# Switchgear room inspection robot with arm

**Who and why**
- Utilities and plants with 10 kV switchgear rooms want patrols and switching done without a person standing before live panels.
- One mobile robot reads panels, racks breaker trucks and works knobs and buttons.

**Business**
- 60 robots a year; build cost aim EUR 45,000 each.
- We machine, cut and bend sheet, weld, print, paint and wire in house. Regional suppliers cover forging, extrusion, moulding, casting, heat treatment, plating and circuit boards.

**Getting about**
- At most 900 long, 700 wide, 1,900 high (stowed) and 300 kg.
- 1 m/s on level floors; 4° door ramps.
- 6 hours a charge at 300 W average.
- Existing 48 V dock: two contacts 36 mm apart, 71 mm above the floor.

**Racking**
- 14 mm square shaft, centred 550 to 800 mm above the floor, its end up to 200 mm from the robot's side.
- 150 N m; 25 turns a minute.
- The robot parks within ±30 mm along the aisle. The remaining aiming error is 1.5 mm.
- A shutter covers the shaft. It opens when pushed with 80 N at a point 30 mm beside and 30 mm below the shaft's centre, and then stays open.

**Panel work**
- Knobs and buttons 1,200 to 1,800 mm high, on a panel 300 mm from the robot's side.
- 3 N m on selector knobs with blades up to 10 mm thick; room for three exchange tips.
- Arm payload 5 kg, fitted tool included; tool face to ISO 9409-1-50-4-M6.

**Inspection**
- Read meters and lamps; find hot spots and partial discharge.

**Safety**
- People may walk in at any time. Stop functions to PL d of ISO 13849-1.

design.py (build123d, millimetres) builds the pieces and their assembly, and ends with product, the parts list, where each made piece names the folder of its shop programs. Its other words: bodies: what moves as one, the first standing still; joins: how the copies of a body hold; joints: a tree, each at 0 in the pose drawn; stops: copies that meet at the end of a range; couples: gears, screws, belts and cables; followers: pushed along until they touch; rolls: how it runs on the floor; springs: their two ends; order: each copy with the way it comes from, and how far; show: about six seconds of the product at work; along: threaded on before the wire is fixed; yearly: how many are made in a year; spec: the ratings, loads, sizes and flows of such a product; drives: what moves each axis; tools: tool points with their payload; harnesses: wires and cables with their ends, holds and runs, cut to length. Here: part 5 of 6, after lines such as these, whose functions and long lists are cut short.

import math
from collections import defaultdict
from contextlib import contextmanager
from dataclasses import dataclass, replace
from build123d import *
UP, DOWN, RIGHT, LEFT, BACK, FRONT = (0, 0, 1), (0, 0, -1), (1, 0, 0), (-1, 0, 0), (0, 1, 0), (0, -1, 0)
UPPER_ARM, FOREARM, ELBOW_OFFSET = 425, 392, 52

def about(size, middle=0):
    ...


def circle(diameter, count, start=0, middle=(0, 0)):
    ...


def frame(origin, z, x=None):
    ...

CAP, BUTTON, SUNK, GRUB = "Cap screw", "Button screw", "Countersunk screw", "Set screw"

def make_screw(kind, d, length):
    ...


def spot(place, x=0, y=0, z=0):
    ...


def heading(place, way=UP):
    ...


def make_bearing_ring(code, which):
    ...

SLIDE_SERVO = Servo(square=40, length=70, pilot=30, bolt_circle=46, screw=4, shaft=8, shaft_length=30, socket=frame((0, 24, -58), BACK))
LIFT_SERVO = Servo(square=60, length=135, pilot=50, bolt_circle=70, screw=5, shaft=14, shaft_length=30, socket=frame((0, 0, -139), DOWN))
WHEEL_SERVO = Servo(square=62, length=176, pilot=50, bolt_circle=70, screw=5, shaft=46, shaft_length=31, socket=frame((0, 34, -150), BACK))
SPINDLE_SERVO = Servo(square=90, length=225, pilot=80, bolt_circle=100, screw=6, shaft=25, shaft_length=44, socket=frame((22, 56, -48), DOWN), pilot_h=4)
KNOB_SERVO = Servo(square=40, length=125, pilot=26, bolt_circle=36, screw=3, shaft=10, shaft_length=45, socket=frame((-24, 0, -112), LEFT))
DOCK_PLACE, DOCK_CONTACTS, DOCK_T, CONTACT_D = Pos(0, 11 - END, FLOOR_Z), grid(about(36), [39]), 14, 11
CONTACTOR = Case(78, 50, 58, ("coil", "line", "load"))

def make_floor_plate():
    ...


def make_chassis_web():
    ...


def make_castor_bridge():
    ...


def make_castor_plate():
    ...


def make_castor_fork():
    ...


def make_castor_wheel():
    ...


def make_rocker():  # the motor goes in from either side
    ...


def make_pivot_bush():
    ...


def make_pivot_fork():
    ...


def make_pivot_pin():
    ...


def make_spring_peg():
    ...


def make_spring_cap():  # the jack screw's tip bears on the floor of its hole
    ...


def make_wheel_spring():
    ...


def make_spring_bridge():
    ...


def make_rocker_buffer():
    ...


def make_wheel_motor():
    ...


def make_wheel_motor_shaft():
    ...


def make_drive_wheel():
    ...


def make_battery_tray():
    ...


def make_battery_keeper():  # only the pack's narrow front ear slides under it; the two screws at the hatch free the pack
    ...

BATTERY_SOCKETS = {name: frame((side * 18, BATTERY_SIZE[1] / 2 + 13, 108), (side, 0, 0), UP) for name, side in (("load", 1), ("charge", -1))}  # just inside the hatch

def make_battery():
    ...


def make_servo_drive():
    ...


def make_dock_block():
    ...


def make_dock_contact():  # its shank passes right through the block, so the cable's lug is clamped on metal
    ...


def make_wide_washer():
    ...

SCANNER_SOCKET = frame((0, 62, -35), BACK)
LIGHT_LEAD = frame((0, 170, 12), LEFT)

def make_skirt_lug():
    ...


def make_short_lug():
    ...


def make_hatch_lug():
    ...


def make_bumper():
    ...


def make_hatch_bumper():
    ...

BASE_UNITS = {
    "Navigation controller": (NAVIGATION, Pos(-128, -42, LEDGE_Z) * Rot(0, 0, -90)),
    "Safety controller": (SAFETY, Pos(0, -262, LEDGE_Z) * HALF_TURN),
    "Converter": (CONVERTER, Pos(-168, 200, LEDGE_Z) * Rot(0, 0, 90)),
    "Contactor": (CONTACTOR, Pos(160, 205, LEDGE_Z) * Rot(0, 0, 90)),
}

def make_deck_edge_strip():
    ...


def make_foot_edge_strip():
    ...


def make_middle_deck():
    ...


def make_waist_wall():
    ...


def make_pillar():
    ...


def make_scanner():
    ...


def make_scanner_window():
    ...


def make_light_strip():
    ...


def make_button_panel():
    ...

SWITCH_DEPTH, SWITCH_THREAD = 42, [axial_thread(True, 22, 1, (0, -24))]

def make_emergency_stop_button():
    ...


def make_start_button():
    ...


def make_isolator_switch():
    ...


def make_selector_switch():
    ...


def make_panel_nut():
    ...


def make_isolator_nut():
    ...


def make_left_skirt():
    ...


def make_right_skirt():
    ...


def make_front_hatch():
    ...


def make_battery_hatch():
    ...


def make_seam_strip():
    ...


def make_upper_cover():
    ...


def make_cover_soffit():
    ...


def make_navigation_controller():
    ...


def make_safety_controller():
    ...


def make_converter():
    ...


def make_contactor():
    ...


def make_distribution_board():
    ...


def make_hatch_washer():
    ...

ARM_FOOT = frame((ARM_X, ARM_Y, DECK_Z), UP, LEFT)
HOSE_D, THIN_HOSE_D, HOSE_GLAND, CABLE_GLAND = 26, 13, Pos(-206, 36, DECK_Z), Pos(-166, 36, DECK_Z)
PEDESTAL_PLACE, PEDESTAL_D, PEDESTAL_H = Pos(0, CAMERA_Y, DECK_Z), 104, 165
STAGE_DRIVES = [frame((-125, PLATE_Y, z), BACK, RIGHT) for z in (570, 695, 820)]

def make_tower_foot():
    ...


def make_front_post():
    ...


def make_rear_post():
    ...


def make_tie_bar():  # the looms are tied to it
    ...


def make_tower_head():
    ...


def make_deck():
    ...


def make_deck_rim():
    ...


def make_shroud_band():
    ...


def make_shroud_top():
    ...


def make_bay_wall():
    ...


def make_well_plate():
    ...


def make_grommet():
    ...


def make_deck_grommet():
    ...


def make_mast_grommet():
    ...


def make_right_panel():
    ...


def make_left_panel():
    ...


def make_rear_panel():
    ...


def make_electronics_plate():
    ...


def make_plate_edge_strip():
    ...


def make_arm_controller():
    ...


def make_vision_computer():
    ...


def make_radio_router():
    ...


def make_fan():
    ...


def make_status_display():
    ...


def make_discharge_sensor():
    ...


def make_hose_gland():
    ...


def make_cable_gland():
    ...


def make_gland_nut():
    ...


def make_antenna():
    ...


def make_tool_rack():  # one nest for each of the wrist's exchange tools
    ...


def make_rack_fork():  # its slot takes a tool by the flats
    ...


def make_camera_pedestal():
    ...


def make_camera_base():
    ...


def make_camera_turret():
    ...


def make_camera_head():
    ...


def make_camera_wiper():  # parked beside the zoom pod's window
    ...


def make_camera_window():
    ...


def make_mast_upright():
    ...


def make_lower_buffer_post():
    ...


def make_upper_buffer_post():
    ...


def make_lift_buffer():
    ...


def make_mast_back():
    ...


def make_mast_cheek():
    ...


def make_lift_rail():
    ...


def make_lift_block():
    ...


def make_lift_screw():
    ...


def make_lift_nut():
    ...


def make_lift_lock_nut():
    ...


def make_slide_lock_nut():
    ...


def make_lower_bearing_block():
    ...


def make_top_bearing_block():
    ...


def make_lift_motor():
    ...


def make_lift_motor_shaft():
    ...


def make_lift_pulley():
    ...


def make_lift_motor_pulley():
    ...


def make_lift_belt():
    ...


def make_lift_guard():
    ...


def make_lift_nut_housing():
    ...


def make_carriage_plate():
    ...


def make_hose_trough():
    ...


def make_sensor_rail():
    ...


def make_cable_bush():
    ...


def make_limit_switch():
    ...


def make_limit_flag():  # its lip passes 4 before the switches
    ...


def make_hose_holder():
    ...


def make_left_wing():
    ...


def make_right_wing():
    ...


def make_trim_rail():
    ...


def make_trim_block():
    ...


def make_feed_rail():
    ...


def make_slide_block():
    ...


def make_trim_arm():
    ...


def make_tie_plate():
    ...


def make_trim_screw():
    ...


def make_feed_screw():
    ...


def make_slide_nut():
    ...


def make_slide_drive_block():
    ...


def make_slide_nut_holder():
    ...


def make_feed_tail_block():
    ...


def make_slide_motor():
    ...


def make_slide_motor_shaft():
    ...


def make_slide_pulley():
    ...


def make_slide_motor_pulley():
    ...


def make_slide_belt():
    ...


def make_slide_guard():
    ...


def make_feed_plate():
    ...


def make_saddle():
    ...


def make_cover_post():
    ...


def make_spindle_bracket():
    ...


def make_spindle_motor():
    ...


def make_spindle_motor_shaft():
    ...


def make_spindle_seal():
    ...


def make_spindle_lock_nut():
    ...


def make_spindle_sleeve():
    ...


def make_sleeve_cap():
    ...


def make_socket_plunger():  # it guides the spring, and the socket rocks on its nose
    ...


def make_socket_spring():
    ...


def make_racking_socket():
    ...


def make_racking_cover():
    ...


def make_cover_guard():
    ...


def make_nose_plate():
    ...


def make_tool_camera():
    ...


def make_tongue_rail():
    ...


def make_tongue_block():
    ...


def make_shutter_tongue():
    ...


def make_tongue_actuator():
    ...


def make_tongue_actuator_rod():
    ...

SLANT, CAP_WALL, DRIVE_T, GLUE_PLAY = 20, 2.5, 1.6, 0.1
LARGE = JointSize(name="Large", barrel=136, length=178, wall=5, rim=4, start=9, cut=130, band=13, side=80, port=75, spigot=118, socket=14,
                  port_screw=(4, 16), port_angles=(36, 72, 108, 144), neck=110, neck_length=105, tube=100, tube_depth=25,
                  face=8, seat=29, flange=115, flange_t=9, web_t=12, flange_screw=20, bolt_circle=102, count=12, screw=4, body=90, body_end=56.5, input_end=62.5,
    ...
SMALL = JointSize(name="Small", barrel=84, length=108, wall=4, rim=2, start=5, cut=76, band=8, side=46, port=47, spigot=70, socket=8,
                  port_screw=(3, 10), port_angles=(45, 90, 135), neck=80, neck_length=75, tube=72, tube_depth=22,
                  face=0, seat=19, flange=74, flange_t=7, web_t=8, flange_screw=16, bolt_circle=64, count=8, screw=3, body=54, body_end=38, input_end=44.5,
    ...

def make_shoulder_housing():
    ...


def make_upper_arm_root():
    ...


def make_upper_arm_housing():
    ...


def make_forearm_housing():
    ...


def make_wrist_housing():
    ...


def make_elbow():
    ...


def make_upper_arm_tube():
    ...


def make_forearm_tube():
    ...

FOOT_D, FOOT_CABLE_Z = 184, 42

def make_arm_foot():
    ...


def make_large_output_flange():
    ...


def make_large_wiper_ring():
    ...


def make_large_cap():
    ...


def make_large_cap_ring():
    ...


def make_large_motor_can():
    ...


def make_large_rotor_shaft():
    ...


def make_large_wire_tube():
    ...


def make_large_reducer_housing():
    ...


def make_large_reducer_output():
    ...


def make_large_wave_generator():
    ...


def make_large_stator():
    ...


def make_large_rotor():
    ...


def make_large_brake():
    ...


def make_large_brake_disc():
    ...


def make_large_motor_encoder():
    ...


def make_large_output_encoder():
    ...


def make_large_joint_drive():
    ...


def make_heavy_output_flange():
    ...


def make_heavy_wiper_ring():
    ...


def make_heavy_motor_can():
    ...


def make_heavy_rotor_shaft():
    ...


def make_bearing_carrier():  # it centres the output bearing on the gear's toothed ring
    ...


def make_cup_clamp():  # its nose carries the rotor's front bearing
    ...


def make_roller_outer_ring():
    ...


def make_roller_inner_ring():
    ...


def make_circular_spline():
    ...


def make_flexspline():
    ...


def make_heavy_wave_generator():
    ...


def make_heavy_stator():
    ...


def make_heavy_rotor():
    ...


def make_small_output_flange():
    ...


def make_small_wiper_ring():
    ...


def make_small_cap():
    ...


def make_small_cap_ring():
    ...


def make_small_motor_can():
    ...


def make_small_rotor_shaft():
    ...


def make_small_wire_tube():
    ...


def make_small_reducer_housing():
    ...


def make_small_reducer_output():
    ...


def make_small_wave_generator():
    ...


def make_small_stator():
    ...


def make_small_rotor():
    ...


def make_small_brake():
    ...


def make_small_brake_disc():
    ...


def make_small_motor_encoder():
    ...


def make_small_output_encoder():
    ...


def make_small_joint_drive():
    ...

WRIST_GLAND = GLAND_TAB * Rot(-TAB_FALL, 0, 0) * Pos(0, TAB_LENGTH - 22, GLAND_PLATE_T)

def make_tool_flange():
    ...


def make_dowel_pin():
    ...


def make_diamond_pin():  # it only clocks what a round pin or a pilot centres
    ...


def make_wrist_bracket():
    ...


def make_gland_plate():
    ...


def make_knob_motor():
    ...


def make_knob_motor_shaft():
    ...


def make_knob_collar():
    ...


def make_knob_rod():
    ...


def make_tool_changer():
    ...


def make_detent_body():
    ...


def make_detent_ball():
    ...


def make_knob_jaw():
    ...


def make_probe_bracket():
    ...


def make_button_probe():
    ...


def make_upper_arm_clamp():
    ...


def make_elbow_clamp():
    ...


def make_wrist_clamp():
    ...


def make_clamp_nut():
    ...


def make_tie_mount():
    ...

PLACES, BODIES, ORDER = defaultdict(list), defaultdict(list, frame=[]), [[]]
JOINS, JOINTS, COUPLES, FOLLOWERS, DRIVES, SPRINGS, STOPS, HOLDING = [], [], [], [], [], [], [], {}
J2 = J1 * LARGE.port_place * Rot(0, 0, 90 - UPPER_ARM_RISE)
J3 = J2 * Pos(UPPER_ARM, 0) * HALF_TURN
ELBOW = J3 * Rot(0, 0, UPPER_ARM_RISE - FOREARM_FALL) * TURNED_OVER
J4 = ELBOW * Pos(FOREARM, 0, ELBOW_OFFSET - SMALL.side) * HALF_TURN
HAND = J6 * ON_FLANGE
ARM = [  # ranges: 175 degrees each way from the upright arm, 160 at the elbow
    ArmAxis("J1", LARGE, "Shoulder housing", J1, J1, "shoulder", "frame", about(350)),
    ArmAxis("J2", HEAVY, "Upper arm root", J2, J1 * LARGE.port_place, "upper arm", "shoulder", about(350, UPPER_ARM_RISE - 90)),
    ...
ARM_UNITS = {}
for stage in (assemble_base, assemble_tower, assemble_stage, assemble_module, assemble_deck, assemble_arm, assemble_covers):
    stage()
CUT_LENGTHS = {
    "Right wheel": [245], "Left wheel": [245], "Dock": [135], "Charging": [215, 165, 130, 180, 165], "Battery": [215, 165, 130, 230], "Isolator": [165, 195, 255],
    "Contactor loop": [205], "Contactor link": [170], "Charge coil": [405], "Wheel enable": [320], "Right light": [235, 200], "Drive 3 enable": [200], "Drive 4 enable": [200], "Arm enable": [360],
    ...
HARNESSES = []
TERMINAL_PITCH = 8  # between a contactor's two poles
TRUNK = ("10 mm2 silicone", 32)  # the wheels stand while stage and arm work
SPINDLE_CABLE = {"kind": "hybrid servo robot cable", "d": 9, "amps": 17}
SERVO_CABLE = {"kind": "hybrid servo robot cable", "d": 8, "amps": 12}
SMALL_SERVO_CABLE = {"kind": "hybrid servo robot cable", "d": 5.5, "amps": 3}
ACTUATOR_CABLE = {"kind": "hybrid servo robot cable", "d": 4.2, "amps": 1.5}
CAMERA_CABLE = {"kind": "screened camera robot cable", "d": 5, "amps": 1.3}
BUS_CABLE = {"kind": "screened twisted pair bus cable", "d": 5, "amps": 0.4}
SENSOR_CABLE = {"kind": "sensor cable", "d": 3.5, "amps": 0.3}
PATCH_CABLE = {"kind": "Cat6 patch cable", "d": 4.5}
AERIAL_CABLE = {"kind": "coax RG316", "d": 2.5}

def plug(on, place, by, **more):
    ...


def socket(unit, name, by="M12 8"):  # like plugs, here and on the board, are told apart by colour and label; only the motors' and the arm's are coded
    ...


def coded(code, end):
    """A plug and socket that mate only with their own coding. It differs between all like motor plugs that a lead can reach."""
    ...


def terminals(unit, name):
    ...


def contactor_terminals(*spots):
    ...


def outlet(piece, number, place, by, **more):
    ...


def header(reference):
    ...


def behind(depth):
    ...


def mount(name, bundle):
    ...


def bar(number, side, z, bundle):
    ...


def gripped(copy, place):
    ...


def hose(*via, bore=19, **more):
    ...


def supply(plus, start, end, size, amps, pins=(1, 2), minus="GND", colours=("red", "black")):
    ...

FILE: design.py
def harness(name, after, ends, holds, runs, wires=(), cables=(), cover="ties"):
    """Runs lead from end or hold to end or hold; each free stretch takes its length from the cut list."""
    lengths, laid = iter(CUT_LENGTHS.get(name, ())), []
    for run in runs:
        run, via = run if isinstance(run, dict) else {"via": run, **({"cover": cover} if cover else {})}, []
        for station in run["via"][:-1]:
            via += [station, next(lengths, 0)] if isinstance(station, str) else [station]
        laid.append({**run, "via": [*via, run["via"][-1]]})
    HARNESSES.append({"name": name, "after": after, "ends": ends, "holds": holds, "runs": laid, "wires": list(wires),
                      "cables": [{**kind, "from": start, "to": end} for kind, start, end in cables]})


def lead(name, after, load, start, end, *way, cover="twisted"):
    """A harness without branches, from end a to end b over points and holds; load is one cable, or a list of wires."""
    holds = {f"h{k}": station for k, station in enumerate(way) if isinstance(station, dict)}
    run = ["a", *[f"h{k}" if f"h{k}" in holds else station for k, station in enumerate(way)], "b"]
    carried = {"cables": [(load, "a", "b")], "cover": None} if isinstance(load, dict) else {"wires": load, "cover": cover}
    harness(name, after, {"a": start, "b": end}, holds, [run], **carried)


def wire_base():
    ready, navigation, safety = "Distribution board-1", "Navigation controller", "Safety controller"
    for k, (side, code, x) in enumerate((("Right", "A", 26), ("Left", "B", -26)), 1):
        lead(f"{side} wheel", ready, SERVO_CABLE, coded(code, outlet("Wheel motor", k, WHEEL_SERVO.socket, "M17")),
             coded(code, socket("Drive 1", f"motor {k}", "M17")), (x, -66, 232))
    contacts = {str(k): spot(DOCK_PLACE, x, DOCK_T + 1, z) for k, (x, z) in enumerate(DOCK_CONTACTS[::-1], 1)}
    lead("Dock", "Battery-1", supply("DOCK", "a", "b", "AWG10 silicone", 20, minus="DOCK_RETURN"), terminals("Charge contactor", "line"),
         outlet("Dock block", 1, frame((0, DOCK_T + 1, DOCK_CONTACTS[0][1]), UP, BACK), "ring M5", pins=contacts), (0, -338, 140), cover="ties")
    lead("Charging", "Battery-1", supply("CHARGE", "a", "b", "AWG10 silicone", 20), outlet("Battery", 1, BATTERY_SOCKETS["charge"], "SB50", keyed="blue housing"),
         terminals("Charge contactor", "load"), (-95, 352, 140), (-128, 315, 142), *[mount(f"charge {k}", 10) for k in ("rear", "middle", "front")], (-112, -140, 138),
         mount("charge inside", 10), (-80, -285, 148), (-40, -308, 142), cover="sleeve")
    pack_side, board_side = (outlet("Isolator switch", 1, frame((0, y, -SWITCH_DEPTH), DOWN, RIGHT), "ferrule", pitch=11) for y in about(13))
    lead("Battery", "Battery-1", supply("PACK+", "a", "b", *TRUNK, minus="PACK-"), outlet("Battery", 1, BATTERY_SOCKETS["load"], "SB50", keyed="grey housing"), pack_side,
         (95, 352, 140), (128, 315, 142), *[mount(f"pack {k}", 12) for k in ("rear", "middle", "front")], (135, -150, 132), (165, -200, 140), cover="sleeve")
    size, amps = TRUNK
    inlet = [["+48V", "a.2", "b.1", f"{size} red", amps], ["GND", "a.1", "b.2", f"{size} black", amps]]  # plus stays on the isolator's first pole
    lead("Isolator", ready, inlet, {**header("J1"), "out": RIGHT}, board_side,
         (92, 215, 222), (100, 170, 216), mount("battery rear", 12), mount("battery front", 12), (90, -150, 220), (135, -186, 238), (174, -196, 205), (195, -203, 181), cover="ties")
    line, load = ([spot(BASE_UNITS["Contactor"][1] * CONTACTOR.socket(name), x) for x in about(TERMINAL_PITCH)] for name in ("line", "load"))
    lead("Contactor loop", ready, supply("+48V", "a", "b", *TRUNK, minus="+48V_SW", colours=("red", "orange")), {**header("J2"), "out": RIGHT},
         contactor_terminals(line[0], load[1]), (100, 204, 255), (128, 212, 322), cover="ties")
    lead("Contactor link", ready, [["POLE_LINK", "a.1", "b.1", f"{size} orange", amps]], contactor_terminals(load[0]), contactor_terminals(line[1]),
         (185, 240, 315), (205, 218, 320), (185, 196, 315), cover=None)  # both poles in series
    lead("Charge coil", ready, SENSOR_CABLE, socket(safety, "charging", "M8 4"), socket("Charge contactor", "coil", "M8 4"),
         (15, -228, 325), (22, -175, 270), (38, -185, 190), (42, -250, 172), (28, -300, 160))
    lead("Wheel enable", ready, SENSOR_CABLE, socket(safety, "wheel enable", "M8 4"), socket("Drive 1", "enable", "M8 4"),
         (-15, -228, 315), (-8, -172, 260), (6, -172, 185), (6, -195, 138))
    lead("Converter", ready, supply("+24V", "a", "b", "AWG16", 8, (1, 3)) + supply("CONVERTER", "a", "b", "AWG16", 4.5, (2, 4)),
         header("J6"), socket("Converter", "terminals", "pluggable 5.08 4"), (-105, 210, 300))
    harness("Base supply", ready,
            {"j3": header("J3"), "j7": header("J7"), "j10": header("J10"), "j12": header("J12"), "wheels": socket("Drive 1", "supply", "Mega-Fit 2x1"),
             "safety": socket(safety, "supply", "Micro-Fit 2x2"), "navigation": socket(navigation, "supply", "Micro-Fit 2x2"), "light": outlet("Light strip", 2, LIGHT_LEAD, "JST XH 2")},
            {"board": mount("board", 6), "rear": mount("left rear", 11), "front": mount("left front", 10)},
            [["j7", (-65, 238, 252), (-84, 215, 222), "board"], ["j10", (-68, 268, 250), (-88, 230, 216), "board"], ["j12", (-60, 300, 250), (-94, 250, 212), "board"],
             ["board", "rear", "front"], ["j3", (-56, 132, 265), (-70, 105, 225), "rear"], ["rear", (-76, 45, 240), (-92, 15, 285), "navigation"],
             ["front", (-52, -165, 208), (-10, -195, 165), (20, -240, 135), "wheels"], ["front", (-68, -185, 245), (-62, -222, 285), "safety"],
             ["front", (-100, -168, 212), (-165, -158, 212), "light"]],
            [*supply("WHEELS", "j3", "wheels", "AWG12 silicone", 17), *supply("SAFETY", "j7", "safety", "AWG20", 2.4, (1, 3)),
             ["PRECHARGE", "j7.2", "safety.2", "AWG20 violet", 0.1], ["BUS_SENSE", "j7.4", "safety.4", "AWG20 orange", 0.01],
             *supply("NAVIGATION", "j10", "navigation", "AWG20", 1.1, (1, 3)), ["LIGHTS_ON", "j10.2", "navigation.2", "AWG22 white", 0.01],
             ["LIGHTS", "j12.1", "light.1", "AWG22 red", 0.25], ["LIGHTS_RETURN", "j12.2", "light.2", "AWG22 green", 0.25]])
    lead("Right light", ready, [["LIGHTS", "a.1", "b.1", "AWG22 red", 0.25], ["LIGHTS_RETURN", "a.2", "b.2", "AWG22 green", 0.25]],
         header("J11"), outlet("Light strip", 1, LIGHT_LEAD, "JST XH 2"), (-20, 312, 240), (85, 305, 215), mount("light", 3), (124, 165, 212), (150, 135, 212))
    button = behind(SWITCH_DEPTH)
    harness("Buttons", ready,
            {"start": outlet("Start button", 1, button, "M8 4"), "stop": outlet("Emergency stop button", 1, button, "M8 4", keyed="yellow ring"),
             "coil": socket("Contactor", "coil", "M8 4"), "start in": socket(safety, "start", "M8 4"), "stop in": socket(safety, "stop 1", "M8 4"),
             "coil out": socket(safety, "contactor", "M8 4")},
            {"rear": mount("coil", 4), "front": mount("buttons", 8)},
            [["coil", (150, 160, 318), (118, 115, 235), "rear", "front"], ["start", (135, -15, 222), "front"], ["stop", (130, 20, 222), "front"],
             ["front", (100, -150, 270), (72, -212, 312), "stop in"], ["front", (90, -145, 275), (45, -212, 314), "start in"], ["front", (80, -140, 280), (18, -212, 316), "coil out"]],
            cables=[(SENSOR_CABLE, "start", "start in"), (SENSOR_CABLE, "stop", "stop in"), (SENSOR_CABLE, "coil", "coil out")])
    lead("Selector", ready, SENSOR_CABLE, outlet("Selector switch", 1, button, "M8 4"), socket(safety, "selector", "M8 4"),
         (150, 50, 178), mount("selector", 4), (135, -160, 165), (148, -205, 200), (135, -232, 300), (70, -262, 330))
    lead("Front scanner", ready, BUS_CABLE, outlet("Scanner", 1, SCANNER_SOCKET, "M12 8"), socket(safety, "scanner 1"), (138, -238, 165), (162, -220, 200), (158, -240, 290), (100, -275, 335))
    lead("Rear scanner", ready, BUS_CABLE, outlet("Scanner", 2, SCANNER_SOCKET, "M12 8"), socket(safety, "scanner 2"),
         mount("scanner rear", 5), mount("scanner front", 5), (-145, -165, 165), (-165, -208, 200), (-155, -240, 290), (-100, -275, 335))
    lead("Wheel bus", ready, BUS_CABLE, socket(navigation, "wheels"), socket("Drive 1", "bus"), (-92, -80, 330), (-48, -150, 270), (-40, -186, 190), (-32, -225, 160))
    lead("Safety link", ready, BUS_CABLE, socket(navigation, "safety"), socket(safety, "navigation"), (-112, -98, 330), (-85, -190, 335), (-52, -258, 328))


def wire_tower():
    ready, vision, router, arm = "@electronics", "Vision computer", "Radio router", "Arm controller"
    lead("Stage supply", ready, supply("STAGE", "a", "b", "AWG12 silicone", 17), header("J4"), socket("Drive 2", "supply", "Mega-Fit 2x1"),
         (-60, 185, 320), (-88, 210, 372), bar(1, BACK, 440, 9), (-150, 200, 530), (-181, 120, 592))
    for k, place in enumerate(STAGE_DRIVES[:2], 2):
        lead(f"Drive {k + 1} supply", ready, supply("STAGE", "a", "b", "AWG12 silicone", 15), socket(f"Drive {k}", "supply out", "Mega-Fit 2x1"),
             socket(f"Drive {k + 1}", "supply", "Mega-Fit 2x1"), spot(place, -30, -80, 95))
        lead(f"Drive {k + 1} bus", ready, BUS_CABLE, socket(f"Drive {k}", "bus out"), socket(f"Drive {k + 1}", "bus"), spot(place, -36, -42, 135))
        lead(f"Drive {k + 1} enable", ready, SENSOR_CABLE, socket(f"Drive {k}", "enable out", "M8 4"), socket(f"Drive {k + 1}", "enable", "M8 4"),
             spot(place, 30, -40, 108), spot(place, 0, -75, 100), spot(place, -12, -120, 108))
    lead("Arm enable", ready, SENSOR_CABLE, socket("Drive 4", "enable out", "M8 4"), socket(arm, "enable", "M8 4"), (-45, 112, 820), (0, 100, 730), (50, 140, 630))
    harness("Tower supply", ready,
            {"j5": header("J5"), "j8": header("J8"), "j9": header("J9"), "arm": socket(arm, "supply", "Mega-Fit 2x1"),
             "vision": socket(vision, "supply", "Micro-Fit 2x1"), "router": socket(router, "supply", "Micro-Fit 2x1")},
            {"low": bar(2, LEFT, 400, 10), "middle": bar(2, LEFT, 520, 5), "high": bar(2, LEFT, 640, 5)},
            [["j5", (-15, 190, 305), (75, 196, 340), "low"], ["j8", (-15, 250, 305), (75, 212, 340), "low"], ["j9", (5, 245, 295), (80, 210, 335), "low"],
             ["low", (80, 185, 520), (52, 140, 578), "arm"], ["low", "middle", "high", (94, 160, 698), "vision"], ["high", (80, 185, 760), (62, 110, 828), "router"]],
            supply("ARM", "j5", "arm", "AWG12 silicone", 8) + supply("TOWER", "j8", "vision", "AWG18", 4.2) + supply("TOWER", "j9", "router", "AWG18", 0.4))
    harness("Network", "@deck",
            {"navigation": socket("Navigation controller", "network", "RJ45"), "router": socket(router, "navigation", "RJ45"),
             "bus": socket("Navigation controller", "stage"), "drive": socket("Drive 2", "bus"),
             "enable out": socket("Safety controller", "tower enable", "M8 4"), "enable": socket("Drive 2", "enable", "M8 4"),
             "stop in": socket("Safety controller", "stop 2", "M8 4"), "stop": outlet("Emergency stop button", 2, behind(SWITCH_DEPTH), "M8 4")},
            {"front": mount("stop", 6), "foot": mount("network", 10), "low": bar(1, RIGHT, 450, 8), "middle": bar(1, RIGHT, 590, 8), "high": bar(1, RIGHT, 730, 8)},
            [["stop in", (-34, -205, 335), "front", "foot"], ["navigation", (-135, -42, 335), (-85, -20, 350), "foot"], ["bus", (-130, -12, 325), (-85, 0, 342), "foot"],
             ["foot", (-72, 95, 380), (-135, 130, 480), (-178, 125, 540), "drive"], ["foot", (-80, 160, 365), "low", "middle", "high", (-20, 190, 850), (100, 120, 861), "router"],
             ["high", (-108, 222, 850), (-175, 205, 900), "stop"], ["enable out", (-45, -235, 312), (-45, -185, 340), "front"],
             ["foot", (-66, 90, 380), (-125, 112, 470), (-158, 112, 545), "enable"]],
            cables=[(PATCH_CABLE, "navigation", "router"), (BUS_CABLE, "bus", "drive"), (SENSOR_CABLE, "stop in", "stop"), (SENSOR_CABLE, "enable out", "enable")])
    lead("Vision link", ready, PATCH_CABLE, socket(router, "vision", "RJ45"), socket(vision, "network", "RJ45"), (122, 125, 790))
    lead("Arm link", ready, PATCH_CABLE, socket(router, "arm", "RJ45"), socket(arm, "network", "RJ45"), (145, 150, 810), bar(2, FRONT, 690, 5), (112, 165, 595))
    lead("Lift motor", ready, SERVO_CABLE, coded("A", outlet("Lift motor", 1, LIFT_SERVO.socket, "M17")), coded("A", socket("Drive 2", "motor 1", "M17")),
         (10, -61, 654), (10, 3, 657), (0, 115, 650), (-45, 158, 610))
    harness("Limit switches", ready,
            {"lower": outlet("Limit switch", 1, behind(0), "JST ZH 3", after="Limit switch-1"), "upper": outlet("Limit switch", 2, behind(0), "JST ZH 3", after="Limit switch-1"),
             **{f"in {k}": socket("Drive 2", f"limit {k}", "M8 4") for k in (1, 2)}},
            {"high": {**mount("upper limit", 4), "after": "Limit switch-1"}, "low": {**mount("limits", 7), "after": "Limit switch-1"}},
            [["upper", (-172, -20, 912), "high", (-150, -28, 620), "low"], ["lower", (-172, -20, 600), "low"],
             ["low", (-150, -5, 492), (-115, 90, 498), (-106, 112, 528), "in 2"], ["low", (-155, -5, 486), (-128, 105, 500), (-115, 122, 570), "in 1"]],
            cables=[(SENSOR_CABLE, "lower", "in 1"), (SENSOR_CABLE, "upper", "in 2")])
    harness("Deck", "Camera base-1",
            {**{f"radio {k}": socket(router, f"aerial {k}", "SMA") for k in (1, 2)}, **{f"aerial {k}": outlet("Antenna", k, behind(30), "SMA") for k in (1, 2)},
             "vision": socket(vision, "pan-tilt"), "camera": outlet("Camera base", 1, behind(4 - PEDESTAL_H), "lead")},
            {"tie": bar(2, LEFT, 900, 7)},
            [["radio 1", (80, 160, 864), "tie"], ["radio 2", (125, 150, 868), "tie"], ["vision", (93, 175, 790), "tie"],
             ["tie", (60, 255, 940), (-30, 315, 942), "aerial 1"], ["tie", (85, 250, 942), (55, 310, 945), "aerial 2"], ["tie", (55, 208, 960), (2, 224, 1005), "camera"]],
            cables=[(AERIAL_CABLE, "radio 1", "aerial 1"), (AERIAL_CABLE, "radio 2", "aerial 2"), (CAMERA_CABLE, "vision", "camera")])
    harness("Side panel", ready,
            {**{f"{name} in": socket(vision, name, "M8 4") for name in ("fan", "display", "sensor")}, "fan": outlet("Fan", 1, Pos(0, 0, 25), "M8 4"),
             "display": outlet("Status display", 1, behind(4), "M8 4"), "sensor": outlet("Discharge sensor", 1, behind(4), "M8 4")},
            {"high": bar(2, RIGHT, 810, 4), "middle": bar(2, RIGHT, 620, 4), "low": bar(2, RIGHT, 510, 4)},
            [["fan in", (150, 170, 756), "high", (160, 188, 872), "fan"], ["display in", (178, 150, 665), "display"],
             ["sensor in", (128, 170, 690), "middle", "low", (165, 200, 444), "sensor"]],
            cables=[(SENSOR_CABLE, f"{name} in", name) for name in ("fan", "display", "sensor")])
    harness("Stage", ready,
            {"trim out": coded("B", socket("Drive 2", "motor 2", "M17")), "feed out": coded("C", socket("Drive 3", "motor 1", "M17")), "spindle out": socket("Drive 3", "motor 2", "M23"),
             "tongue out": coded("B", socket("Drive 4", "motor 2", "push-pull 8")), "camera in": socket(vision, "tool camera"),
             "trim": coded("B", outlet("Slide motor", 1, SLIDE_SERVO.socket, "M17")), "feed": coded("C", outlet("Slide motor", 2, SLIDE_SERVO.socket, "M17")),
             "spindle": outlet("Spindle motor", 1, SPINDLE_SERVO.socket, "M23"), "tongue": coded("B", outlet("Tongue actuator", 1, Pos(-125, 0, 22), "push-pull 8")),
             "camera": outlet("Tool camera", 1, behind(4), "M8 4")},
            {"high": bar(1, FRONT, 600, 14), "low": bar(1, FRONT, 475, 16), **{name: gripped(*HOLDING[name]) for name in ("trough foot", "trough", "slide", "module")},
             **{name: mount(f"feed {name}", 6) for name in ("left", "middle", "right")}},
            [["feed out", (-95, 165, 685), "high"], ["spindle out", (-85, 155, 660), "high"], ["tongue out", (-100, 165, 760), "high"], ["camera in", (-40, 175, 695), "high"],
             ["trim out", (-88, 155, 535), "low"], ["high", "low", (-135, 160, 412), (-198, 65, 400), (-208, 0, 428), (-208, -40, 465), (-208, -59, 515), "trough foot"],
             hose("trough foot", "trough", (-208, -62, 850), (-195, -119, 925), (-181, -181, 850), "slide"),
             hose("slide", (-183, -180, 670), (-205, -208, 598), (-238, -252, 578), (-258, -286, 615), (-228, -294, 680), (-185, -286, 765), "module"),
             ["slide", (-200, -172, 695), (-255, -154, 720), (-255, -145, 780), "trim"], ["slide", (-168, -196, 683), "left", "middle", "right", (180, -184, 662), (194, -94, 684), (166, -66, 748), "feed"],
             ["module", (-100, -276, 850), (-60, -282, 826), "spindle"], ["module", (-95, -282, 856), (-45, -292, 828), (5, -310, 824), "camera"],
             ["module", (-98, -282, 853), (-65, -290, 824), (-45, -339, 798), (-65, -353, 750), (-85, -344, 700), "tongue"]],
            cables=[(SMALL_SERVO_CABLE, "trim out", "trim"), (SMALL_SERVO_CABLE, "feed out", "feed"), (SPINDLE_CABLE, "spindle out", "spindle"),
                    (ACTUATOR_CABLE, "tongue out", "tongue"), (CAMERA_CABLE, "camera in", "camera")])

def drive_plug(axis, angle, by="JST VH 4", share=0.27):
    size = axis.size
    place = axis.place * Rot(0, 0, angle) * frame((share * size.board, 0, size.drive_z + DRIVE_T), UP, BACK)
    return plug(ARM_UNITS[axis.name]["drive"], place, by, fitted_in_place=True, keyed="either way round: both carry the same bus")


def through_shaft(axis):
    """From the drive's inner plug, over and down the wire tube, and out of the output flange."""
    size = axis.size
    return [spot(axis.place, x, 0, z) for x, z in ((-0.135 * size.board, size.drive_z + size.posts[1] + 1), (0, size.drive_z), (0, size.face - size.output_grip))]


def past_motor(axis):
    """From the drive's outer plug to a tie on a post, over the drive's edge, and along the motor can toward the side port."""
    size, top = axis.size, axis.size.drive_z + DRIVE_T
    tie = {"tie": ARM_UNITS[axis.name]["post"], "at": spot(axis.place, *size.tie_spot, top + 0.3 * size.posts[1]), "along": heading(axis.place)}
    beside = [spot(axis.place, *circle(size.board + 8, 1, angle)[0], z) for angle, z in ((318, size.can_end + 6), (345, size.side + 14))]
    return [spot(axis.place, 0.35 * size.board, -0.2 * size.board, top + size.posts[1]), tie, *beside]


def joint_bus(amps):
    """Fine-stranded wire and plugs that bear the arm's 10 A fuse all the way to the last joint. Each lead is plugged with its joint in the middle of its range."""
    return [*supply("ARM_BUS", "a", "b", "AWG18 PTFE flex", amps), ["CAN_H", "a.3", "b.3", "AWG22 PTFE flex yellow", 0.1], ["CAN_L", "a.4", "b.4", "AWG22 PTFE flex green", 0.1]]


def wire_arm():
    ready = "@wrist gland"
    for axis in ARM:
        size, units, large = axis.size, ARM_UNITS[axis.name], axis.size is not SMALL
        gauge, amps = {"Heavy": ("AWG16", 14.5), "Large": ("AWG20", 7), "Small": ("AWG24", 2)}[size.name]
        phases = [[f"{axis.name}_{phase}", f"a.{k}", f"b.{k}", f"{gauge} PTFE {colour}", amps]
                  for k, (phase, colour) in enumerate(zip("UVW", ("brown", "black", "grey")), 1)]
        coil = [[f"{axis.name}_BRAKE{sign}", f"a.{k}", f"b.{k}", f"AWG26 PTFE {colour}", 0.4] for k, (sign, colour) in enumerate(zip("+-", ("red", "blue")), 1)]
        for name, wires, unit, at, z, end in (("motor", phases, "stator", size.lead_spot, size.stack[1] + size.overhang, drive_plug(axis, 80, "MR30" if large else "JST XH 3")),
                                              ("brake", coil, "brake", size.brake_spot, size.can_end + size.brake_length, drive_plug(axis, 270, "JST PH 2", 0.24))):
            lead(f"{axis.name} {name}", units["drive"], wires, plug(units[unit], axis.place * Pos(*at, z), "lead"), end, spot(axis.place, *at, size.drive_z + 4))
    for before, axis in zip(ARM, ARM[1:]):
        outward, inward = before in ARM[2:], axis in ARM[:2]
        way = [*(through_shaft if outward else past_motor)(before), *(through_shaft if inward else past_motor)(axis)[::-1]]
        if axis.name == "J3":
            way[4:4] = [spot(at, LARGE.neck_length - 30, 0, LARGE.side) for at in (J2, J3)]
        if axis.name == "J4":
            way[3:3] = [spot(ELBOW, 30, 0, ELBOW_OFFSET - 10), spot(J4, SMALL.neck_length - 25, 0, SMALL.side)]
        lead(f"{before.name} to {axis.name}", ready, joint_bus(2.5 if axis.size is SMALL else 7),
             drive_plug(before, 180 * outward), drive_plug(axis, 180 * inward), *way)
    harness("Arm", ready, {"a": coded("D", socket("Arm controller", "arm", "M17")), "b": drive_plug(ARM[0], 180)},
            {"low": bar(2, BACK, 650, 6), "high": bar(2, BACK, 790, 6), "deck": gripped("Cable gland-1", CABLE_GLAND),
             "foot": gripped("Arm foot-1", ARM_FOOT * frame((65, 0, FOOT_CABLE_Z), RIGHT))},
            [{"via": ["a", (150, 200, 595), "low", "high", (60, 225, 905), (-120, 75, 935), (-166, 36, 975), "deck"], "cover": "braid"},
             hose("deck", (-150, 28, 1052), (-100, -20, 1060), (-40, -88, 1058), "foot", bore=9), ["foot", *through_shaft(ARM[0])[::-1], "b"]], joint_bus(8), cover="twisted")
    harness("Tool", ready,
            {"knob out": coded("A", socket("Drive 4", "motor 1", "push-pull 8")), "camera in": socket("Vision computer", "wrist camera"),
             "knob": coded("A", outlet("Knob motor", 1, KNOB_SERVO.socket, "push-pull 8")), "camera": outlet("Tool camera", 2, behind(4), "M8 4")},
            {"tie": bar(1, FRONT, 895, 10), "deck": gripped("Hose gland-1", HOSE_GLAND * Pos(0, 0, 13)), "tool": gripped("Hose gland-2", HAND * WRIST_GLAND * Pos(0, 0, 13)),
             **{name: gripped(*HOLDING[name]) for name in ("upper arm", "elbow", "wrist")}},
            [["knob out", (-90, 155, 848), "tie"], ["camera in", (-30, 170, 790), "tie"], ["tie", (-140, 150, 942), (-195, 60, 945), (-206, 36, 985), "deck"],
             hose("deck", (-197, 45, 1118), (-143, 88, 1202), (-55, 138, 1239), (47, 168, 1218), (117, 155, 1140), (106, 95, 1054), (24, 32, 1032),
                  (-65, -4, 1082), (-125, -22, 1171), "upper arm"),
             hose("upper arm", (-140, 90, 1385), (-100, 200, 1440), (-45, 236, 1510), (30, 215, 1560), (108, 140, 1545), "elbow"), hose("elbow", "wrist"),
             hose("wrist", (55, -235, 1450), (-30, -300, 1395), (-140, -275, 1425), (-200, -205, 1535), (-200, -140, 1635), (-135, -85, 1672), "tool"),
             ["tool", spot(HAND, -22, 68, 20), spot(HAND, -35, 48, -5), "camera"], ["tool", spot(HAND, -22, 68, 10), spot(HAND, -55, 50, -35), "knob"]],
            cables=[(ACTUATOR_CABLE, "knob out", "knob"), (CAMERA_CABLE, "camera in", "camera")])


for stage in (wire_base, wire_tower, wire_arm):
    stage()


def placed(part, places):
    return [place * part for place in places]


if __name__ == "__main__":
    assembly = Compound(children=[
        *placed(make_floor_plate(), PLACES["Floor plate"]),  # Floor plate
        *placed(make_chassis_web(), PLACES["Chassis web"]),  # Chassis web
        *placed(make_castor_bridge(), PLACES["Castor bridge"]),  # Castor bridge
        *placed(make_tie_mount(), PLACES["Tie mount"]),  # Tie mount
        *placed(make_castor_plate(), PLACES["Castor plate"]),  # Castor plate
        *placed(make_castor_fork(), PLACES["Castor fork"]),  # Castor fork
        *placed(make_castor_wheel(), PLACES["Castor wheel"]),  # Castor wheel
        *placed(make_rocker_buffer(), PLACES["Rocker buffer"]),  # Rocker buffer
        *placed(make_rocker(), PLACES["Rocker"]),  # Rocker
        *placed(make_pivot_bush(), PLACES["Pivot bush"]),  # Pivot bush
        *placed(make_pivot_fork(), PLACES["Pivot fork"]),  # Pivot fork
        *placed(make_pivot_pin(), PLACES["Pivot pin"]),  # Pivot pin
        *placed(make_wheel_motor(), PLACES["Wheel motor"]),  # Wheel motor
        *placed(make_wheel_motor_shaft(), PLACES["Wheel motor shaft"]),  # Wheel motor shaft
        *placed(make_drive_wheel(), PLACES["Drive wheel"]),  # Drive wheel
        *placed(make_spring_peg(), PLACES["Spring peg"]),  # Spring peg
        *placed(make_wheel_spring(), PLACES["Wheel spring"]),  # Wheel spring
        *placed(make_spring_cap(), PLACES["Spring cap"]),  # Spring cap
        *placed(make_spring_bridge(), PLACES["Spring bridge"]),  # Spring bridge
        *placed(make_servo_drive(), PLACES["Servo drive"]),  # Servo drive
        *placed(make_dock_block(), PLACES["Dock block"]),  # Dock block
        *placed(make_dock_contact(), PLACES["Dock contact"]),  # Dock contact
        *placed(make_wide_washer(), PLACES["Wide washer"]),  # Wide washer
        *placed(make_battery_tray(), PLACES["Battery tray"]),  # Battery tray
        *placed(make_battery_keeper(), PLACES["Battery keeper"]),  # Battery keeper
        *placed(make_battery(), PLACES["Battery"]),  # Battery
        *placed(make_bumper(), PLACES["Bumper"]),  # Bumper
        *placed(make_middle_deck(), PLACES["Middle deck"]),  # Middle deck
        *placed(make_waist_wall(), PLACES["Waist wall"]),  # Waist wall
        *placed(make_skirt_lug(), PLACES["Skirt lug"]),  # Skirt lug
        *placed(make_hatch_lug(), PLACES["Hatch lug"]),  # Hatch lug
        *placed(make_light_strip(), PLACES["Light strip"]),  # Light strip
        *placed(make_scanner(), PLACES["Scanner"]),  # Scanner
        *placed(make_scanner_window(), PLACES["Scanner window"]),  # Scanner window
        *placed(make_button_panel(), PLACES["Button panel"]),  # Button panel
        *placed(make_start_button(), PLACES["Start button"]),  # Start button
        *placed(make_panel_nut(), PLACES["Panel nut"]),  # Panel nut
        *placed(make_emergency_stop_button(), PLACES["Emergency stop button"]),  # Emergency stop button
        *placed(make_pillar(), PLACES["Pillar"]),  # Pillar
        *placed(make_navigation_controller(), PLACES["Navigation controller"]),  # Navigation controller
        *placed(make_safety_controller(), PLACES["Safety controller"]),  # Safety controller
        *placed(make_converter(), PLACES["Converter"]),  # Converter
        *placed(make_contactor(), PLACES["Contactor"]),  # Contactor
        *placed(make_distribution_board(), PLACES["Distribution board"]),  # Distribution board
        *placed(make_tower_foot(), PLACES["Tower foot"]),  # Tower foot
        *placed(make_front_post(), PLACES["Front post"]),  # Front post
        *placed(make_tie_bar(), PLACES["Tie bar"]),  # Tie bar
        *placed(make_rear_post(), PLACES["Rear post"]),  # Rear post
        *placed(make_mast_upright(), PLACES["Mast upright"]),  # Mast upright
        *placed(make_tower_head(), PLACES["Tower head"]),  # Tower head
        *placed(make_skirt_lug(), PLACES["Cover lug"]),  # Cover lug
        *placed(make_short_lug(), PLACES["Short lug"]),  # Short lug
        *placed(make_lower_buffer_post(), PLACES["Lower buffer post"]),  # Lower buffer post
        *placed(make_upper_buffer_post(), PLACES["Upper buffer post"]),  # Upper buffer post
        *placed(make_lift_buffer(), PLACES["Lift buffer"]),  # Lift buffer
        *placed(make_lower_bearing_block(), PLACES["Lower bearing block"]),  # Lower bearing block
        *placed(make_bearing_ring("7002", "inner"), PLACES["Bearing 7002 inner ring"]),  # Bearing 7002 inner ring
        *placed(make_bearing_ring("7002", "outer"), PLACES["Bearing 7002 outer ring"]),  # Bearing 7002 outer ring
        *placed(make_lift_screw(), PLACES["Lift screw"]),  # Lift screw
        *placed(make_lift_nut(), PLACES["Lift nut"]),  # Lift nut
        *placed(make_lift_lock_nut(), PLACES["Lift lock nut"]),  # Lift lock nut
        *placed(make_lift_nut_housing(), PLACES["Lift nut housing"]),  # Lift nut housing
        *placed(make_lift_motor(), PLACES["Lift motor"]),  # Lift motor
        *placed(make_lift_motor_shaft(), PLACES["Lift motor shaft"]),  # Lift motor shaft
        *placed(make_lift_pulley(), PLACES["Lift pulley"]),  # Lift pulley
        *placed(make_lift_motor_pulley(), PLACES["Lift motor pulley"]),  # Lift motor pulley
        *placed(make_lift_belt(), PLACES["Lift belt"]),  # Lift belt
        *placed(make_lift_guard(), PLACES["Lift guard"]),  # Lift guard
        *placed(make_bearing_ring("6002", "inner"), PLACES["Bearing 6002 inner ring"]),  # Bearing 6002 inner ring
        *placed(make_bearing_ring("6002", "outer"), PLACES["Bearing 6002 outer ring"]),  # Bearing 6002 outer ring
        *placed(make_top_bearing_block(), PLACES["Top bearing block"]),  # Top bearing block
        *placed(make_mast_back(), PLACES["Mast back"]),  # Mast back
        *placed(make_lift_rail(), PLACES["Lift rail"]),  # Lift rail
        *placed(make_lift_block(), PLACES["Lift block"]),  # Lift block
        *placed(make_mast_cheek(), PLACES["Mast cheek"]),  # Mast cheek
        *placed(make_well_plate(), PLACES["Well plate"]),  # Well plate
        *placed(make_bay_wall(), PLACES["Bay wall"]),  # Bay wall
        *placed(make_sensor_rail(), PLACES["Sensor rail"]),  # Sensor rail
        *placed(make_cable_bush(), PLACES["Cable bush"]),  # Cable bush
        *placed(make_limit_switch(), PLACES["Limit switch"]),  # Limit switch
        *placed(make_grommet(), PLACES["Grommet"]),  # Grommet
        *placed(make_deck_edge_strip(), PLACES["Deck edge strip"]),  # Deck edge strip
        *placed(make_foot_edge_strip(), PLACES["Foot edge strip"]),  # Foot edge strip
        *placed(make_plate_edge_strip(), PLACES["Plate edge strip"]),  # Plate edge strip
        *placed(make_deck_grommet(), PLACES["Deck grommet"]),  # Deck grommet
        *placed(make_mast_grommet(), PLACES["Mast grommet"]),  # Mast grommet
        *placed(make_carriage_plate(), PLACES["Carriage plate"]),  # Carriage plate
        *placed(make_left_wing(), PLACES["Left wing"]),  # Left wing
        *placed(make_right_wing(), PLACES["Right wing"]),  # Right wing
        *placed(make_trim_rail(), PLACES["Trim rail"]),  # Trim rail
        *placed(make_trim_block(), PLACES["Trim block"]),  # Trim block
        *placed(make_slide_block(), PLACES["Slide block"]),  # Slide block
        *placed(make_slide_drive_block(), PLACES["Slide drive block"]),  # Slide drive block
        *placed(make_trim_screw(), PLACES["Trim screw"]),  # Trim screw
        *placed(make_bearing_ring("798", "inner"), PLACES["Bearing 798 inner ring"]),  # Bearing 798 inner ring
        *placed(make_bearing_ring("798", "outer"), PLACES["Bearing 798 outer ring"]),  # Bearing 798 outer ring
        *placed(make_slide_nut(), PLACES["Slide nut"]),  # Slide nut
        *placed(make_slide_nut_holder(), PLACES["Slide nut holder"]),  # Slide nut holder
        *placed(make_slide_lock_nut(), PLACES["Slide lock nut"]),  # Slide lock nut
        *placed(make_slide_motor(), PLACES["Slide motor"]),  # Slide motor
        *placed(make_slide_motor_shaft(), PLACES["Slide motor shaft"]),  # Slide motor shaft
        *placed(make_slide_pulley(), PLACES["Slide pulley"]),  # Slide pulley
        *placed(make_slide_motor_pulley(), PLACES["Slide motor pulley"]),  # Slide motor pulley
        *placed(make_slide_belt(), PLACES["Slide belt"]),  # Slide belt
        *placed(make_slide_guard(), PLACES["Slide guard"]),  # Slide guard
        *placed(make_limit_flag(), PLACES["Limit flag"]),  # Limit flag
        *placed(make_feed_plate(), PLACES["Feed plate"]),  # Feed plate
        *placed(make_trim_arm(), PLACES["Trim arm"]),  # Trim arm
        *placed(make_feed_rail(), PLACES["Feed rail"]),  # Feed rail
        *placed(make_feed_screw(), PLACES["Feed screw"]),  # Feed screw
        *placed(make_bearing_ring("688", "inner"), PLACES["Bearing 688 inner ring"]),  # Bearing 688 inner ring
        *placed(make_bearing_ring("688", "outer"), PLACES["Bearing 688 outer ring"]),  # Bearing 688 outer ring
        *placed(make_feed_tail_block(), PLACES["Feed tail block"]),  # Feed tail block
        *placed(make_tie_plate(), PLACES["Tie plate"]),  # Tie plate
        *placed(make_hose_trough(), PLACES["Hose trough"]),  # Hose trough
        *placed(make_hose_holder(), PLACES["Hose holder"]),  # Hose holder
        *placed(make_spindle_bracket(), PLACES["Spindle bracket"]),  # Spindle bracket
        *placed(make_bearing_ring("7907", "inner"), PLACES["Bearing 7907 inner ring"]),  # Bearing 7907 inner ring
        *placed(make_bearing_ring("7907", "outer"), PLACES["Bearing 7907 outer ring"]),  # Bearing 7907 outer ring
        *placed(make_spindle_seal(), PLACES["Spindle seal"]),  # Spindle seal
        *placed(make_saddle(), PLACES["Saddle"]),  # Saddle
        *placed(make_tongue_rail(), PLACES["Tongue rail"]),  # Tongue rail
        *placed(make_tongue_block(), PLACES["Tongue block"]),  # Tongue block
        *placed(make_tongue_actuator(), PLACES["Tongue actuator"]),  # Tongue actuator
        *placed(make_tongue_actuator_rod(), PLACES["Tongue actuator rod"]),  # Tongue actuator rod
        *placed(make_shutter_tongue(), PLACES["Shutter tongue"]),  # Shutter tongue
        *placed(make_spindle_motor(), PLACES["Spindle motor"]),  # Spindle motor
        *placed(make_spindle_motor_shaft(), PLACES["Spindle motor shaft"]),  # Spindle motor shaft
        *placed(make_nose_plate(), PLACES["Nose plate"]),  # Nose plate
        *placed(make_tool_camera(), PLACES["Tool camera"]),  # Tool camera
        *placed(make_spindle_sleeve(), PLACES["Spindle sleeve"]),  # Spindle sleeve
        *placed(make_spindle_lock_nut(), PLACES["Spindle lock nut"]),  # Spindle lock nut
        *placed(make_socket_spring(), PLACES["Socket spring"]),  # Socket spring
        *placed(make_socket_plunger(), PLACES["Socket plunger"]),  # Socket plunger
        *placed(make_racking_socket(), PLACES["Racking socket"]),  # Racking socket
        *placed(make_sleeve_cap(), PLACES["Sleeve cap"]),  # Sleeve cap
        *placed(make_cover_post(), PLACES["Cover post"]),  # Cover post
        *placed(make_electronics_plate(), PLACES["Electronics plate"]),  # Electronics plate
        *placed(make_arm_controller(), PLACES["Arm controller"]),  # Arm controller
        *placed(make_vision_computer(), PLACES["Vision computer"]),  # Vision computer
        *placed(make_radio_router(), PLACES["Radio router"]),  # Radio router
        *placed(make_deck(), PLACES["Deck"]),  # Deck
        *placed(make_dowel_pin(), PLACES["Dowel pin"]),  # Dowel pin
        *placed(make_diamond_pin(), PLACES["Diamond pin"]),  # Diamond pin
        *placed(make_camera_pedestal(), PLACES["Camera pedestal"]),  # Camera pedestal
        *placed(make_hose_gland(), PLACES["Hose gland"]),  # Hose gland
        *placed(make_cable_gland(), PLACES["Cable gland"]),  # Cable gland
        *placed(make_antenna(), PLACES["Antenna"]),  # Antenna
        *placed(make_tool_rack(), PLACES["Tool rack"]),  # Tool rack
        *placed(make_rack_fork(), PLACES["Rack fork"]),  # Rack fork
        *placed(make_camera_base(), PLACES["Camera base"]),  # Camera base
        *placed(make_camera_turret(), PLACES["Camera turret"]),  # Camera turret
        *placed(make_camera_head(), PLACES["Camera head"]),  # Camera head
        *placed(make_camera_window(), PLACES["Camera window"]),  # Camera window
        *placed(make_camera_wiper(), PLACES["Camera wiper"]),  # Camera wiper
        *placed(make_arm_foot(), PLACES["Arm foot"]),  # Arm foot
        *placed(make_shoulder_housing(), PLACES["Shoulder housing"]),  # Shoulder housing
        *placed(make_large_reducer_housing(), PLACES["Large reducer housing"]),  # Large reducer housing
        *placed(make_large_reducer_output(), PLACES["Large reducer output"]),  # Large reducer output
        *placed(make_large_wave_generator(), PLACES["Large wave generator"]),  # Large wave generator
        *placed(make_large_rotor_shaft(), PLACES["Large rotor shaft"]),  # Large rotor shaft
        *placed(make_large_rotor(), PLACES["Large rotor"]),  # Large rotor
        *placed(make_large_motor_can(), PLACES["Large motor can"]),  # Large motor can
        *placed(make_large_stator(), PLACES["Large stator"]),  # Large stator
        *placed(make_bearing_ring("6805", "inner"), PLACES["Bearing 6805 inner ring"]),  # Bearing 6805 inner ring
        *placed(make_bearing_ring("6805", "outer"), PLACES["Bearing 6805 outer ring"]),  # Bearing 6805 outer ring
        *placed(make_large_brake(), PLACES["Large brake"]),  # Large brake
        *placed(make_large_brake_disc(), PLACES["Large brake disc"]),  # Large brake disc
        *placed(make_large_motor_encoder(), PLACES["Large motor encoder"]),  # Large motor encoder
        *placed(make_large_wiper_ring(), PLACES["Large wiper ring"]),  # Large wiper ring
        *placed(make_large_output_flange(), PLACES["Large output flange"]),  # Large output flange
        *placed(make_large_wire_tube(), PLACES["Large wire tube"]),  # Large wire tube
        *placed(make_large_output_encoder(), PLACES["Large output encoder"]),  # Large output encoder
        *placed(make_large_joint_drive(), PLACES["Large joint drive"]),  # Large joint drive
        *placed(make_upper_arm_housing(), PLACES["Upper arm housing"]),  # Upper arm housing
        *placed(make_upper_arm_root(), PLACES["Upper arm root"]),  # Upper arm root
        *placed(make_flexspline(), PLACES["Flexspline"]),  # Flexspline
        *placed(make_cup_clamp(), PLACES["Cup clamp"]),  # Cup clamp
        *placed(make_circular_spline(), PLACES["Circular spline"]),  # Circular spline
        *placed(make_bearing_carrier(), PLACES["Bearing carrier"]),  # Bearing carrier
        *placed(make_heavy_wave_generator(), PLACES["Heavy wave generator"]),  # Heavy wave generator
        *placed(make_heavy_rotor_shaft(), PLACES["Heavy rotor shaft"]),  # Heavy rotor shaft
        *placed(make_heavy_rotor(), PLACES["Heavy rotor"]),  # Heavy rotor
        *placed(make_heavy_motor_can(), PLACES["Heavy motor can"]),  # Heavy motor can
        *placed(make_heavy_stator(), PLACES["Heavy stator"]),  # Heavy stator
        *placed(make_roller_outer_ring(), PLACES["Roller outer ring"]),  # Roller outer ring
        *placed(make_roller_inner_ring(), PLACES["Roller inner ring"]),  # Roller inner ring
        *placed(make_heavy_wiper_ring(), PLACES["Heavy wiper ring"]),  # Heavy wiper ring
        *placed(make_heavy_output_flange(), PLACES["Heavy output flange"]),  # Heavy output flange
        *placed(make_upper_arm_tube(), PLACES["Upper arm tube"]),  # Upper arm tube
        *placed(make_upper_arm_clamp(), PLACES["Upper arm clamp"]),  # Upper arm clamp
        *placed(make_clamp_nut(), PLACES["Clamp nut"]),  # Clamp nut
        *placed(make_forearm_housing(), PLACES["Forearm housing"]),  # Forearm housing
        *placed(make_small_reducer_housing(), PLACES["Small reducer housing"]),  # Small reducer housing
        *placed(make_small_reducer_output(), PLACES["Small reducer output"]),  # Small reducer output
        *placed(make_small_wave_generator(), PLACES["Small wave generator"]),  # Small wave generator
        *placed(make_small_rotor_shaft(), PLACES["Small rotor shaft"]),  # Small rotor shaft
        *placed(make_small_rotor(), PLACES["Small rotor"]),  # Small rotor
        *placed(make_small_motor_can(), PLACES["Small motor can"]),  # Small motor can
        *placed(make_small_stator(), PLACES["Small stator"]),  # Small stator
        *placed(make_bearing_ring("6802", "inner"), PLACES["Bearing 6802 inner ring"]),  # Bearing 6802 inner ring
        *placed(make_bearing_ring("6802", "outer"), PLACES["Bearing 6802 outer ring"]),  # Bearing 6802 outer ring
        *placed(make_bearing_ring("6700", "inner"), PLACES["Bearing 6700 inner ring"]),  # Bearing 6700 inner ring
        *placed(make_bearing_ring("6700", "outer"), PLACES["Bearing 6700 outer ring"]),  # Bearing 6700 outer ring
        *placed(make_bearing_ring("6803", "inner"), PLACES["Bearing 6803 inner ring"]),  # Bearing 6803 inner ring
        *placed(make_bearing_ring("6803", "outer"), PLACES["Bearing 6803 outer ring"]),  # Bearing 6803 outer ring
        *placed(make_small_brake(), PLACES["Small brake"]),  # Small brake
        *placed(make_small_brake_disc(), PLACES["Small brake disc"]),  # Small brake disc
        *placed(make_small_motor_encoder(), PLACES["Small motor encoder"]),  # Small motor encoder
        *placed(make_small_wiper_ring(), PLACES["Small wiper ring"]),  # Small wiper ring
        *placed(make_small_output_flange(), PLACES["Small output flange"]),  # Small output flange
        *placed(make_small_wire_tube(), PLACES["Small wire tube"]),  # Small wire tube
        *placed(make_small_output_encoder(), PLACES["Small output encoder"]),  # Small output encoder
        *placed(make_small_joint_drive(), PLACES["Small joint drive"]),  # Small joint drive
        *placed(make_forearm_tube(), PLACES["Forearm tube"]),  # Forearm tube
        *placed(make_wrist_clamp(), PLACES["Wrist clamp"]),  # Wrist clamp
        *placed(make_elbow_clamp(), PLACES["Elbow clamp"]),  # Elbow clamp
        *placed(make_elbow(), PLACES["Elbow"]),  # Elbow
        *placed(make_wrist_housing(), PLACES["Wrist housing"]),  # Wrist housing
        *placed(make_tool_flange(), PLACES["Tool flange"]),  # Tool flange
        *placed(make_wrist_bracket(), PLACES["Wrist bracket"]),  # Wrist bracket
        *placed(make_button_probe(), PLACES["Button probe"]),  # Button probe
        *placed(make_knob_motor(), PLACES["Knob motor"]),  # Knob motor
        *placed(make_knob_motor_shaft(), PLACES["Knob motor shaft"]),  # Knob motor shaft
        *placed(make_knob_collar(), PLACES["Knob collar"]),  # Knob collar
        *placed(make_knob_rod(), PLACES["Knob rod"]),  # Knob rod
        *placed(make_tool_changer(), PLACES["Tool changer"]),  # Tool changer
        *placed(make_knob_jaw(), PLACES["Knob jaw"]),  # Knob jaw
        *placed(make_detent_body(), PLACES["Detent body"]),  # Detent body
        *placed(make_detent_ball(), PLACES["Detent ball"]),  # Detent ball
        *placed(make_probe_bracket(), PLACES["Probe bracket"]),  # Probe bracket
        *placed(make_gland_plate(), PLACES["Gland plate"]),  # Gland plate
        *placed(make_gland_nut(), PLACES["Gland nut"]),  # Gland nut
        *placed(make_large_cap_ring(), PLACES["Large cap ring"]),  # Large cap ring
        *placed(make_large_cap(), PLACES["Large cap"]),  # Large cap
        *placed(make_small_cap_ring(), PLACES["Small cap ring"]),  # Small cap ring
        *placed(make_small_cap(), PLACES["Small cap"]),  # Small cap
        *placed(make_racking_cover(), PLACES["Racking cover"]),  # Racking cover
        *placed(make_cover_guard(), PLACES["Cover guard"]),  # Cover guard
        *placed(make_right_skirt(), PLACES["Right skirt"]),  # Right skirt
        *placed(make_isolator_switch(), PLACES["Isolator switch"]),  # Isolator switch
        *placed(make_isolator_nut(), PLACES["Isolator nut"]),  # Isolator nut
        *placed(make_selector_switch(), PLACES["Selector switch"]),  # Selector switch
        *placed(make_left_skirt(), PLACES["Left skirt"]),  # Left skirt
        *placed(make_front_hatch(), PLACES["Front hatch"]),  # Front hatch
        *placed(make_hatch_washer(), PLACES["Hatch washer"]),  # Hatch washer
        *placed(make_seam_strip(), PLACES["Seam strip"]),  # Seam strip
        *placed(make_upper_cover(), PLACES["Upper cover"]),  # Upper cover
        *placed(make_cover_soffit(), PLACES["Cover soffit"]),  # Cover soffit
        *placed(make_battery_hatch(), PLACES["Battery hatch"]),  # Battery hatch
        *placed(make_hatch_bumper(), PLACES["Hatch bumper"]),  # Hatch bumper
        *placed(make_shroud_band(), PLACES["Shroud band"]),  # Shroud band
        *placed(make_shroud_top(), PLACES["Shroud top"]),  # Shroud top
        *placed(make_deck_rim(), PLACES["Deck rim"]),  # Deck rim
        *placed(make_right_panel(), PLACES["Right panel"]),  # Right panel
        *placed(make_fan(), PLACES["Fan"]),  # Fan
        *placed(make_status_display(), PLACES["Status display"]),  # Status display
        *placed(make_discharge_sensor(), PLACES["Discharge sensor"]),  # Discharge sensor
        *placed(make_left_panel(), PLACES["Left panel"]),  # Left panel
        *placed(make_rear_panel(), PLACES["Rear panel"]),  # Rear panel
        *placed(make_screw(BUTTON, 4, 6), PLACES["Button screw M4x6"]),  # Button screw M4x6
        *placed(make_screw(BUTTON, 4, 8), PLACES["Button screw M4x8"]),  # Button screw M4x8
        *placed(make_screw(BUTTON, 4, 12), PLACES["Button screw M4x12"]),  # Button screw M4x12
        *placed(make_screw(BUTTON, 5, 8), PLACES["Button screw M5x8"]),  # Button screw M5x8
        *placed(make_screw(BUTTON, 8, 12), PLACES["Button screw M8x12"]),  # Button screw M8x12
        *placed(make_screw(CAP, 2.5, 20), PLACES["Cap screw M2.5x20"]),  # Cap screw M2.5x20
        *placed(make_screw(CAP, 3, 6), PLACES["Cap screw M3x6"]),  # Cap screw M3x6
        *placed(make_screw(CAP, 3, 8), PLACES["Cap screw M3x8"]),  # Cap screw M3x8
        *placed(make_screw(CAP, 3, 10), PLACES["Cap screw M3x10"]),  # Cap screw M3x10
        *placed(make_screw(CAP, 3, 12), PLACES["Cap screw M3x12"]),  # Cap screw M3x12
        *placed(make_screw(CAP, 3, 16), PLACES["Cap screw M3x16"]),  # Cap screw M3x16
        *placed(make_screw(CAP, 3, 20), PLACES["Cap screw M3x20"]),  # Cap screw M3x20
        *placed(make_screw(CAP, 3, 25), PLACES["Cap screw M3x25"]),  # Cap screw M3x25
        *placed(make_screw(CAP, 3, 35), PLACES["Cap screw M3x35"]),  # Cap screw M3x35
        *placed(make_screw(CAP, 4, 12), PLACES["Cap screw M4x12"]),  # Cap screw M4x12
        *placed(make_screw(CAP, 4, 16), PLACES["Cap screw M4x16"]),  # Cap screw M4x16
        *placed(make_screw(CAP, 4, 20), PLACES["Cap screw M4x20"]),  # Cap screw M4x20
        *placed(make_screw(CAP, 4, 25), PLACES["Cap screw M4x25"]),  # Cap screw M4x25
        *placed(make_screw(CAP, 4, 40), PLACES["Cap screw M4x40"]),  # Cap screw M4x40
        *placed(make_screw(CAP, 4, 50), PLACES["Cap screw M4x50"]),  # Cap screw M4x50
        *placed(make_screw(CAP, 5, 8), PLACES["Cap screw M5x8"]),  # Cap screw M5x8
        *placed(make_screw(CAP, 5, 12), PLACES["Cap screw M5x12"]),  # Cap screw M5x12
        *placed(make_screw(CAP, 5, 14), PLACES["Cap screw M5x14"]),  # Cap screw M5x14
        *placed(make_screw(CAP, 5, 16), PLACES["Cap screw M5x16"]),  # Cap screw M5x16
        *placed(make_screw(CAP, 5, 18), PLACES["Cap screw M5x18"]),  # Cap screw M5x18
        *placed(make_screw(CAP, 5, 20), PLACES["Cap screw M5x20"]),  # Cap screw M5x20
        *placed(make_screw(CAP, 5, 25), PLACES["Cap screw M5x25"]),  # Cap screw M5x25
        *placed(make_screw(CAP, 5, 40), PLACES["Cap screw M5x40"]),  # Cap screw M5x40
        *placed(make_screw(CAP, 6, 10), PLACES["Cap screw M6x10"]),  # Cap screw M6x10
        *placed(make_screw(CAP, 6, 12), PLACES["Cap screw M6x12"]),  # Cap screw M6x12
        *placed(make_screw(CAP, 6, 16), PLACES["Cap screw M6x16"]),  # Cap screw M6x16
        *placed(make_screw(CAP, 6, 20), PLACES["Cap screw M6x20"]),  # Cap screw M6x20
        *placed(make_screw(CAP, 6, 30), PLACES["Cap screw M6x30"]),  # Cap screw M6x30
        *placed(make_screw(CAP, 8, 20), PLACES["Cap screw M8x20"]),  # Cap screw M8x20
        *placed(make_screw(CAP, 8, 25), PLACES["Cap screw M8x25"]),  # Cap screw M8x25
        *placed(make_screw(CAP, 8, 35), PLACES["Cap screw M8x35"]),  # Cap screw M8x35
        *placed(make_screw(CAP, 8, 80), PLACES["Cap screw M8x80"]),  # Cap screw M8x80
        *placed(make_screw(CAP, 10, 25), PLACES["Cap screw M10x25"]),  # Cap screw M10x25
        *placed(make_screw(SUNK, 3, 8), PLACES["Countersunk screw M3x8"]),  # Countersunk screw M3x8
        *placed(make_screw(SUNK, 3, 10), PLACES["Countersunk screw M3x10"]),  # Countersunk screw M3x10
        *placed(make_screw(SUNK, 4, 10), PLACES["Countersunk screw M4x10"]),  # Countersunk screw M4x10
        *placed(make_screw(SUNK, 4, 16), PLACES["Countersunk screw M4x16"]),  # Countersunk screw M4x16
        *placed(make_screw(SUNK, 6, 20), PLACES["Countersunk screw M6x20"]),  # Countersunk screw M6x20
        *placed(make_screw(GRUB, 2, 3), PLACES["Set screw M2x3"]),  # Set screw M2x3
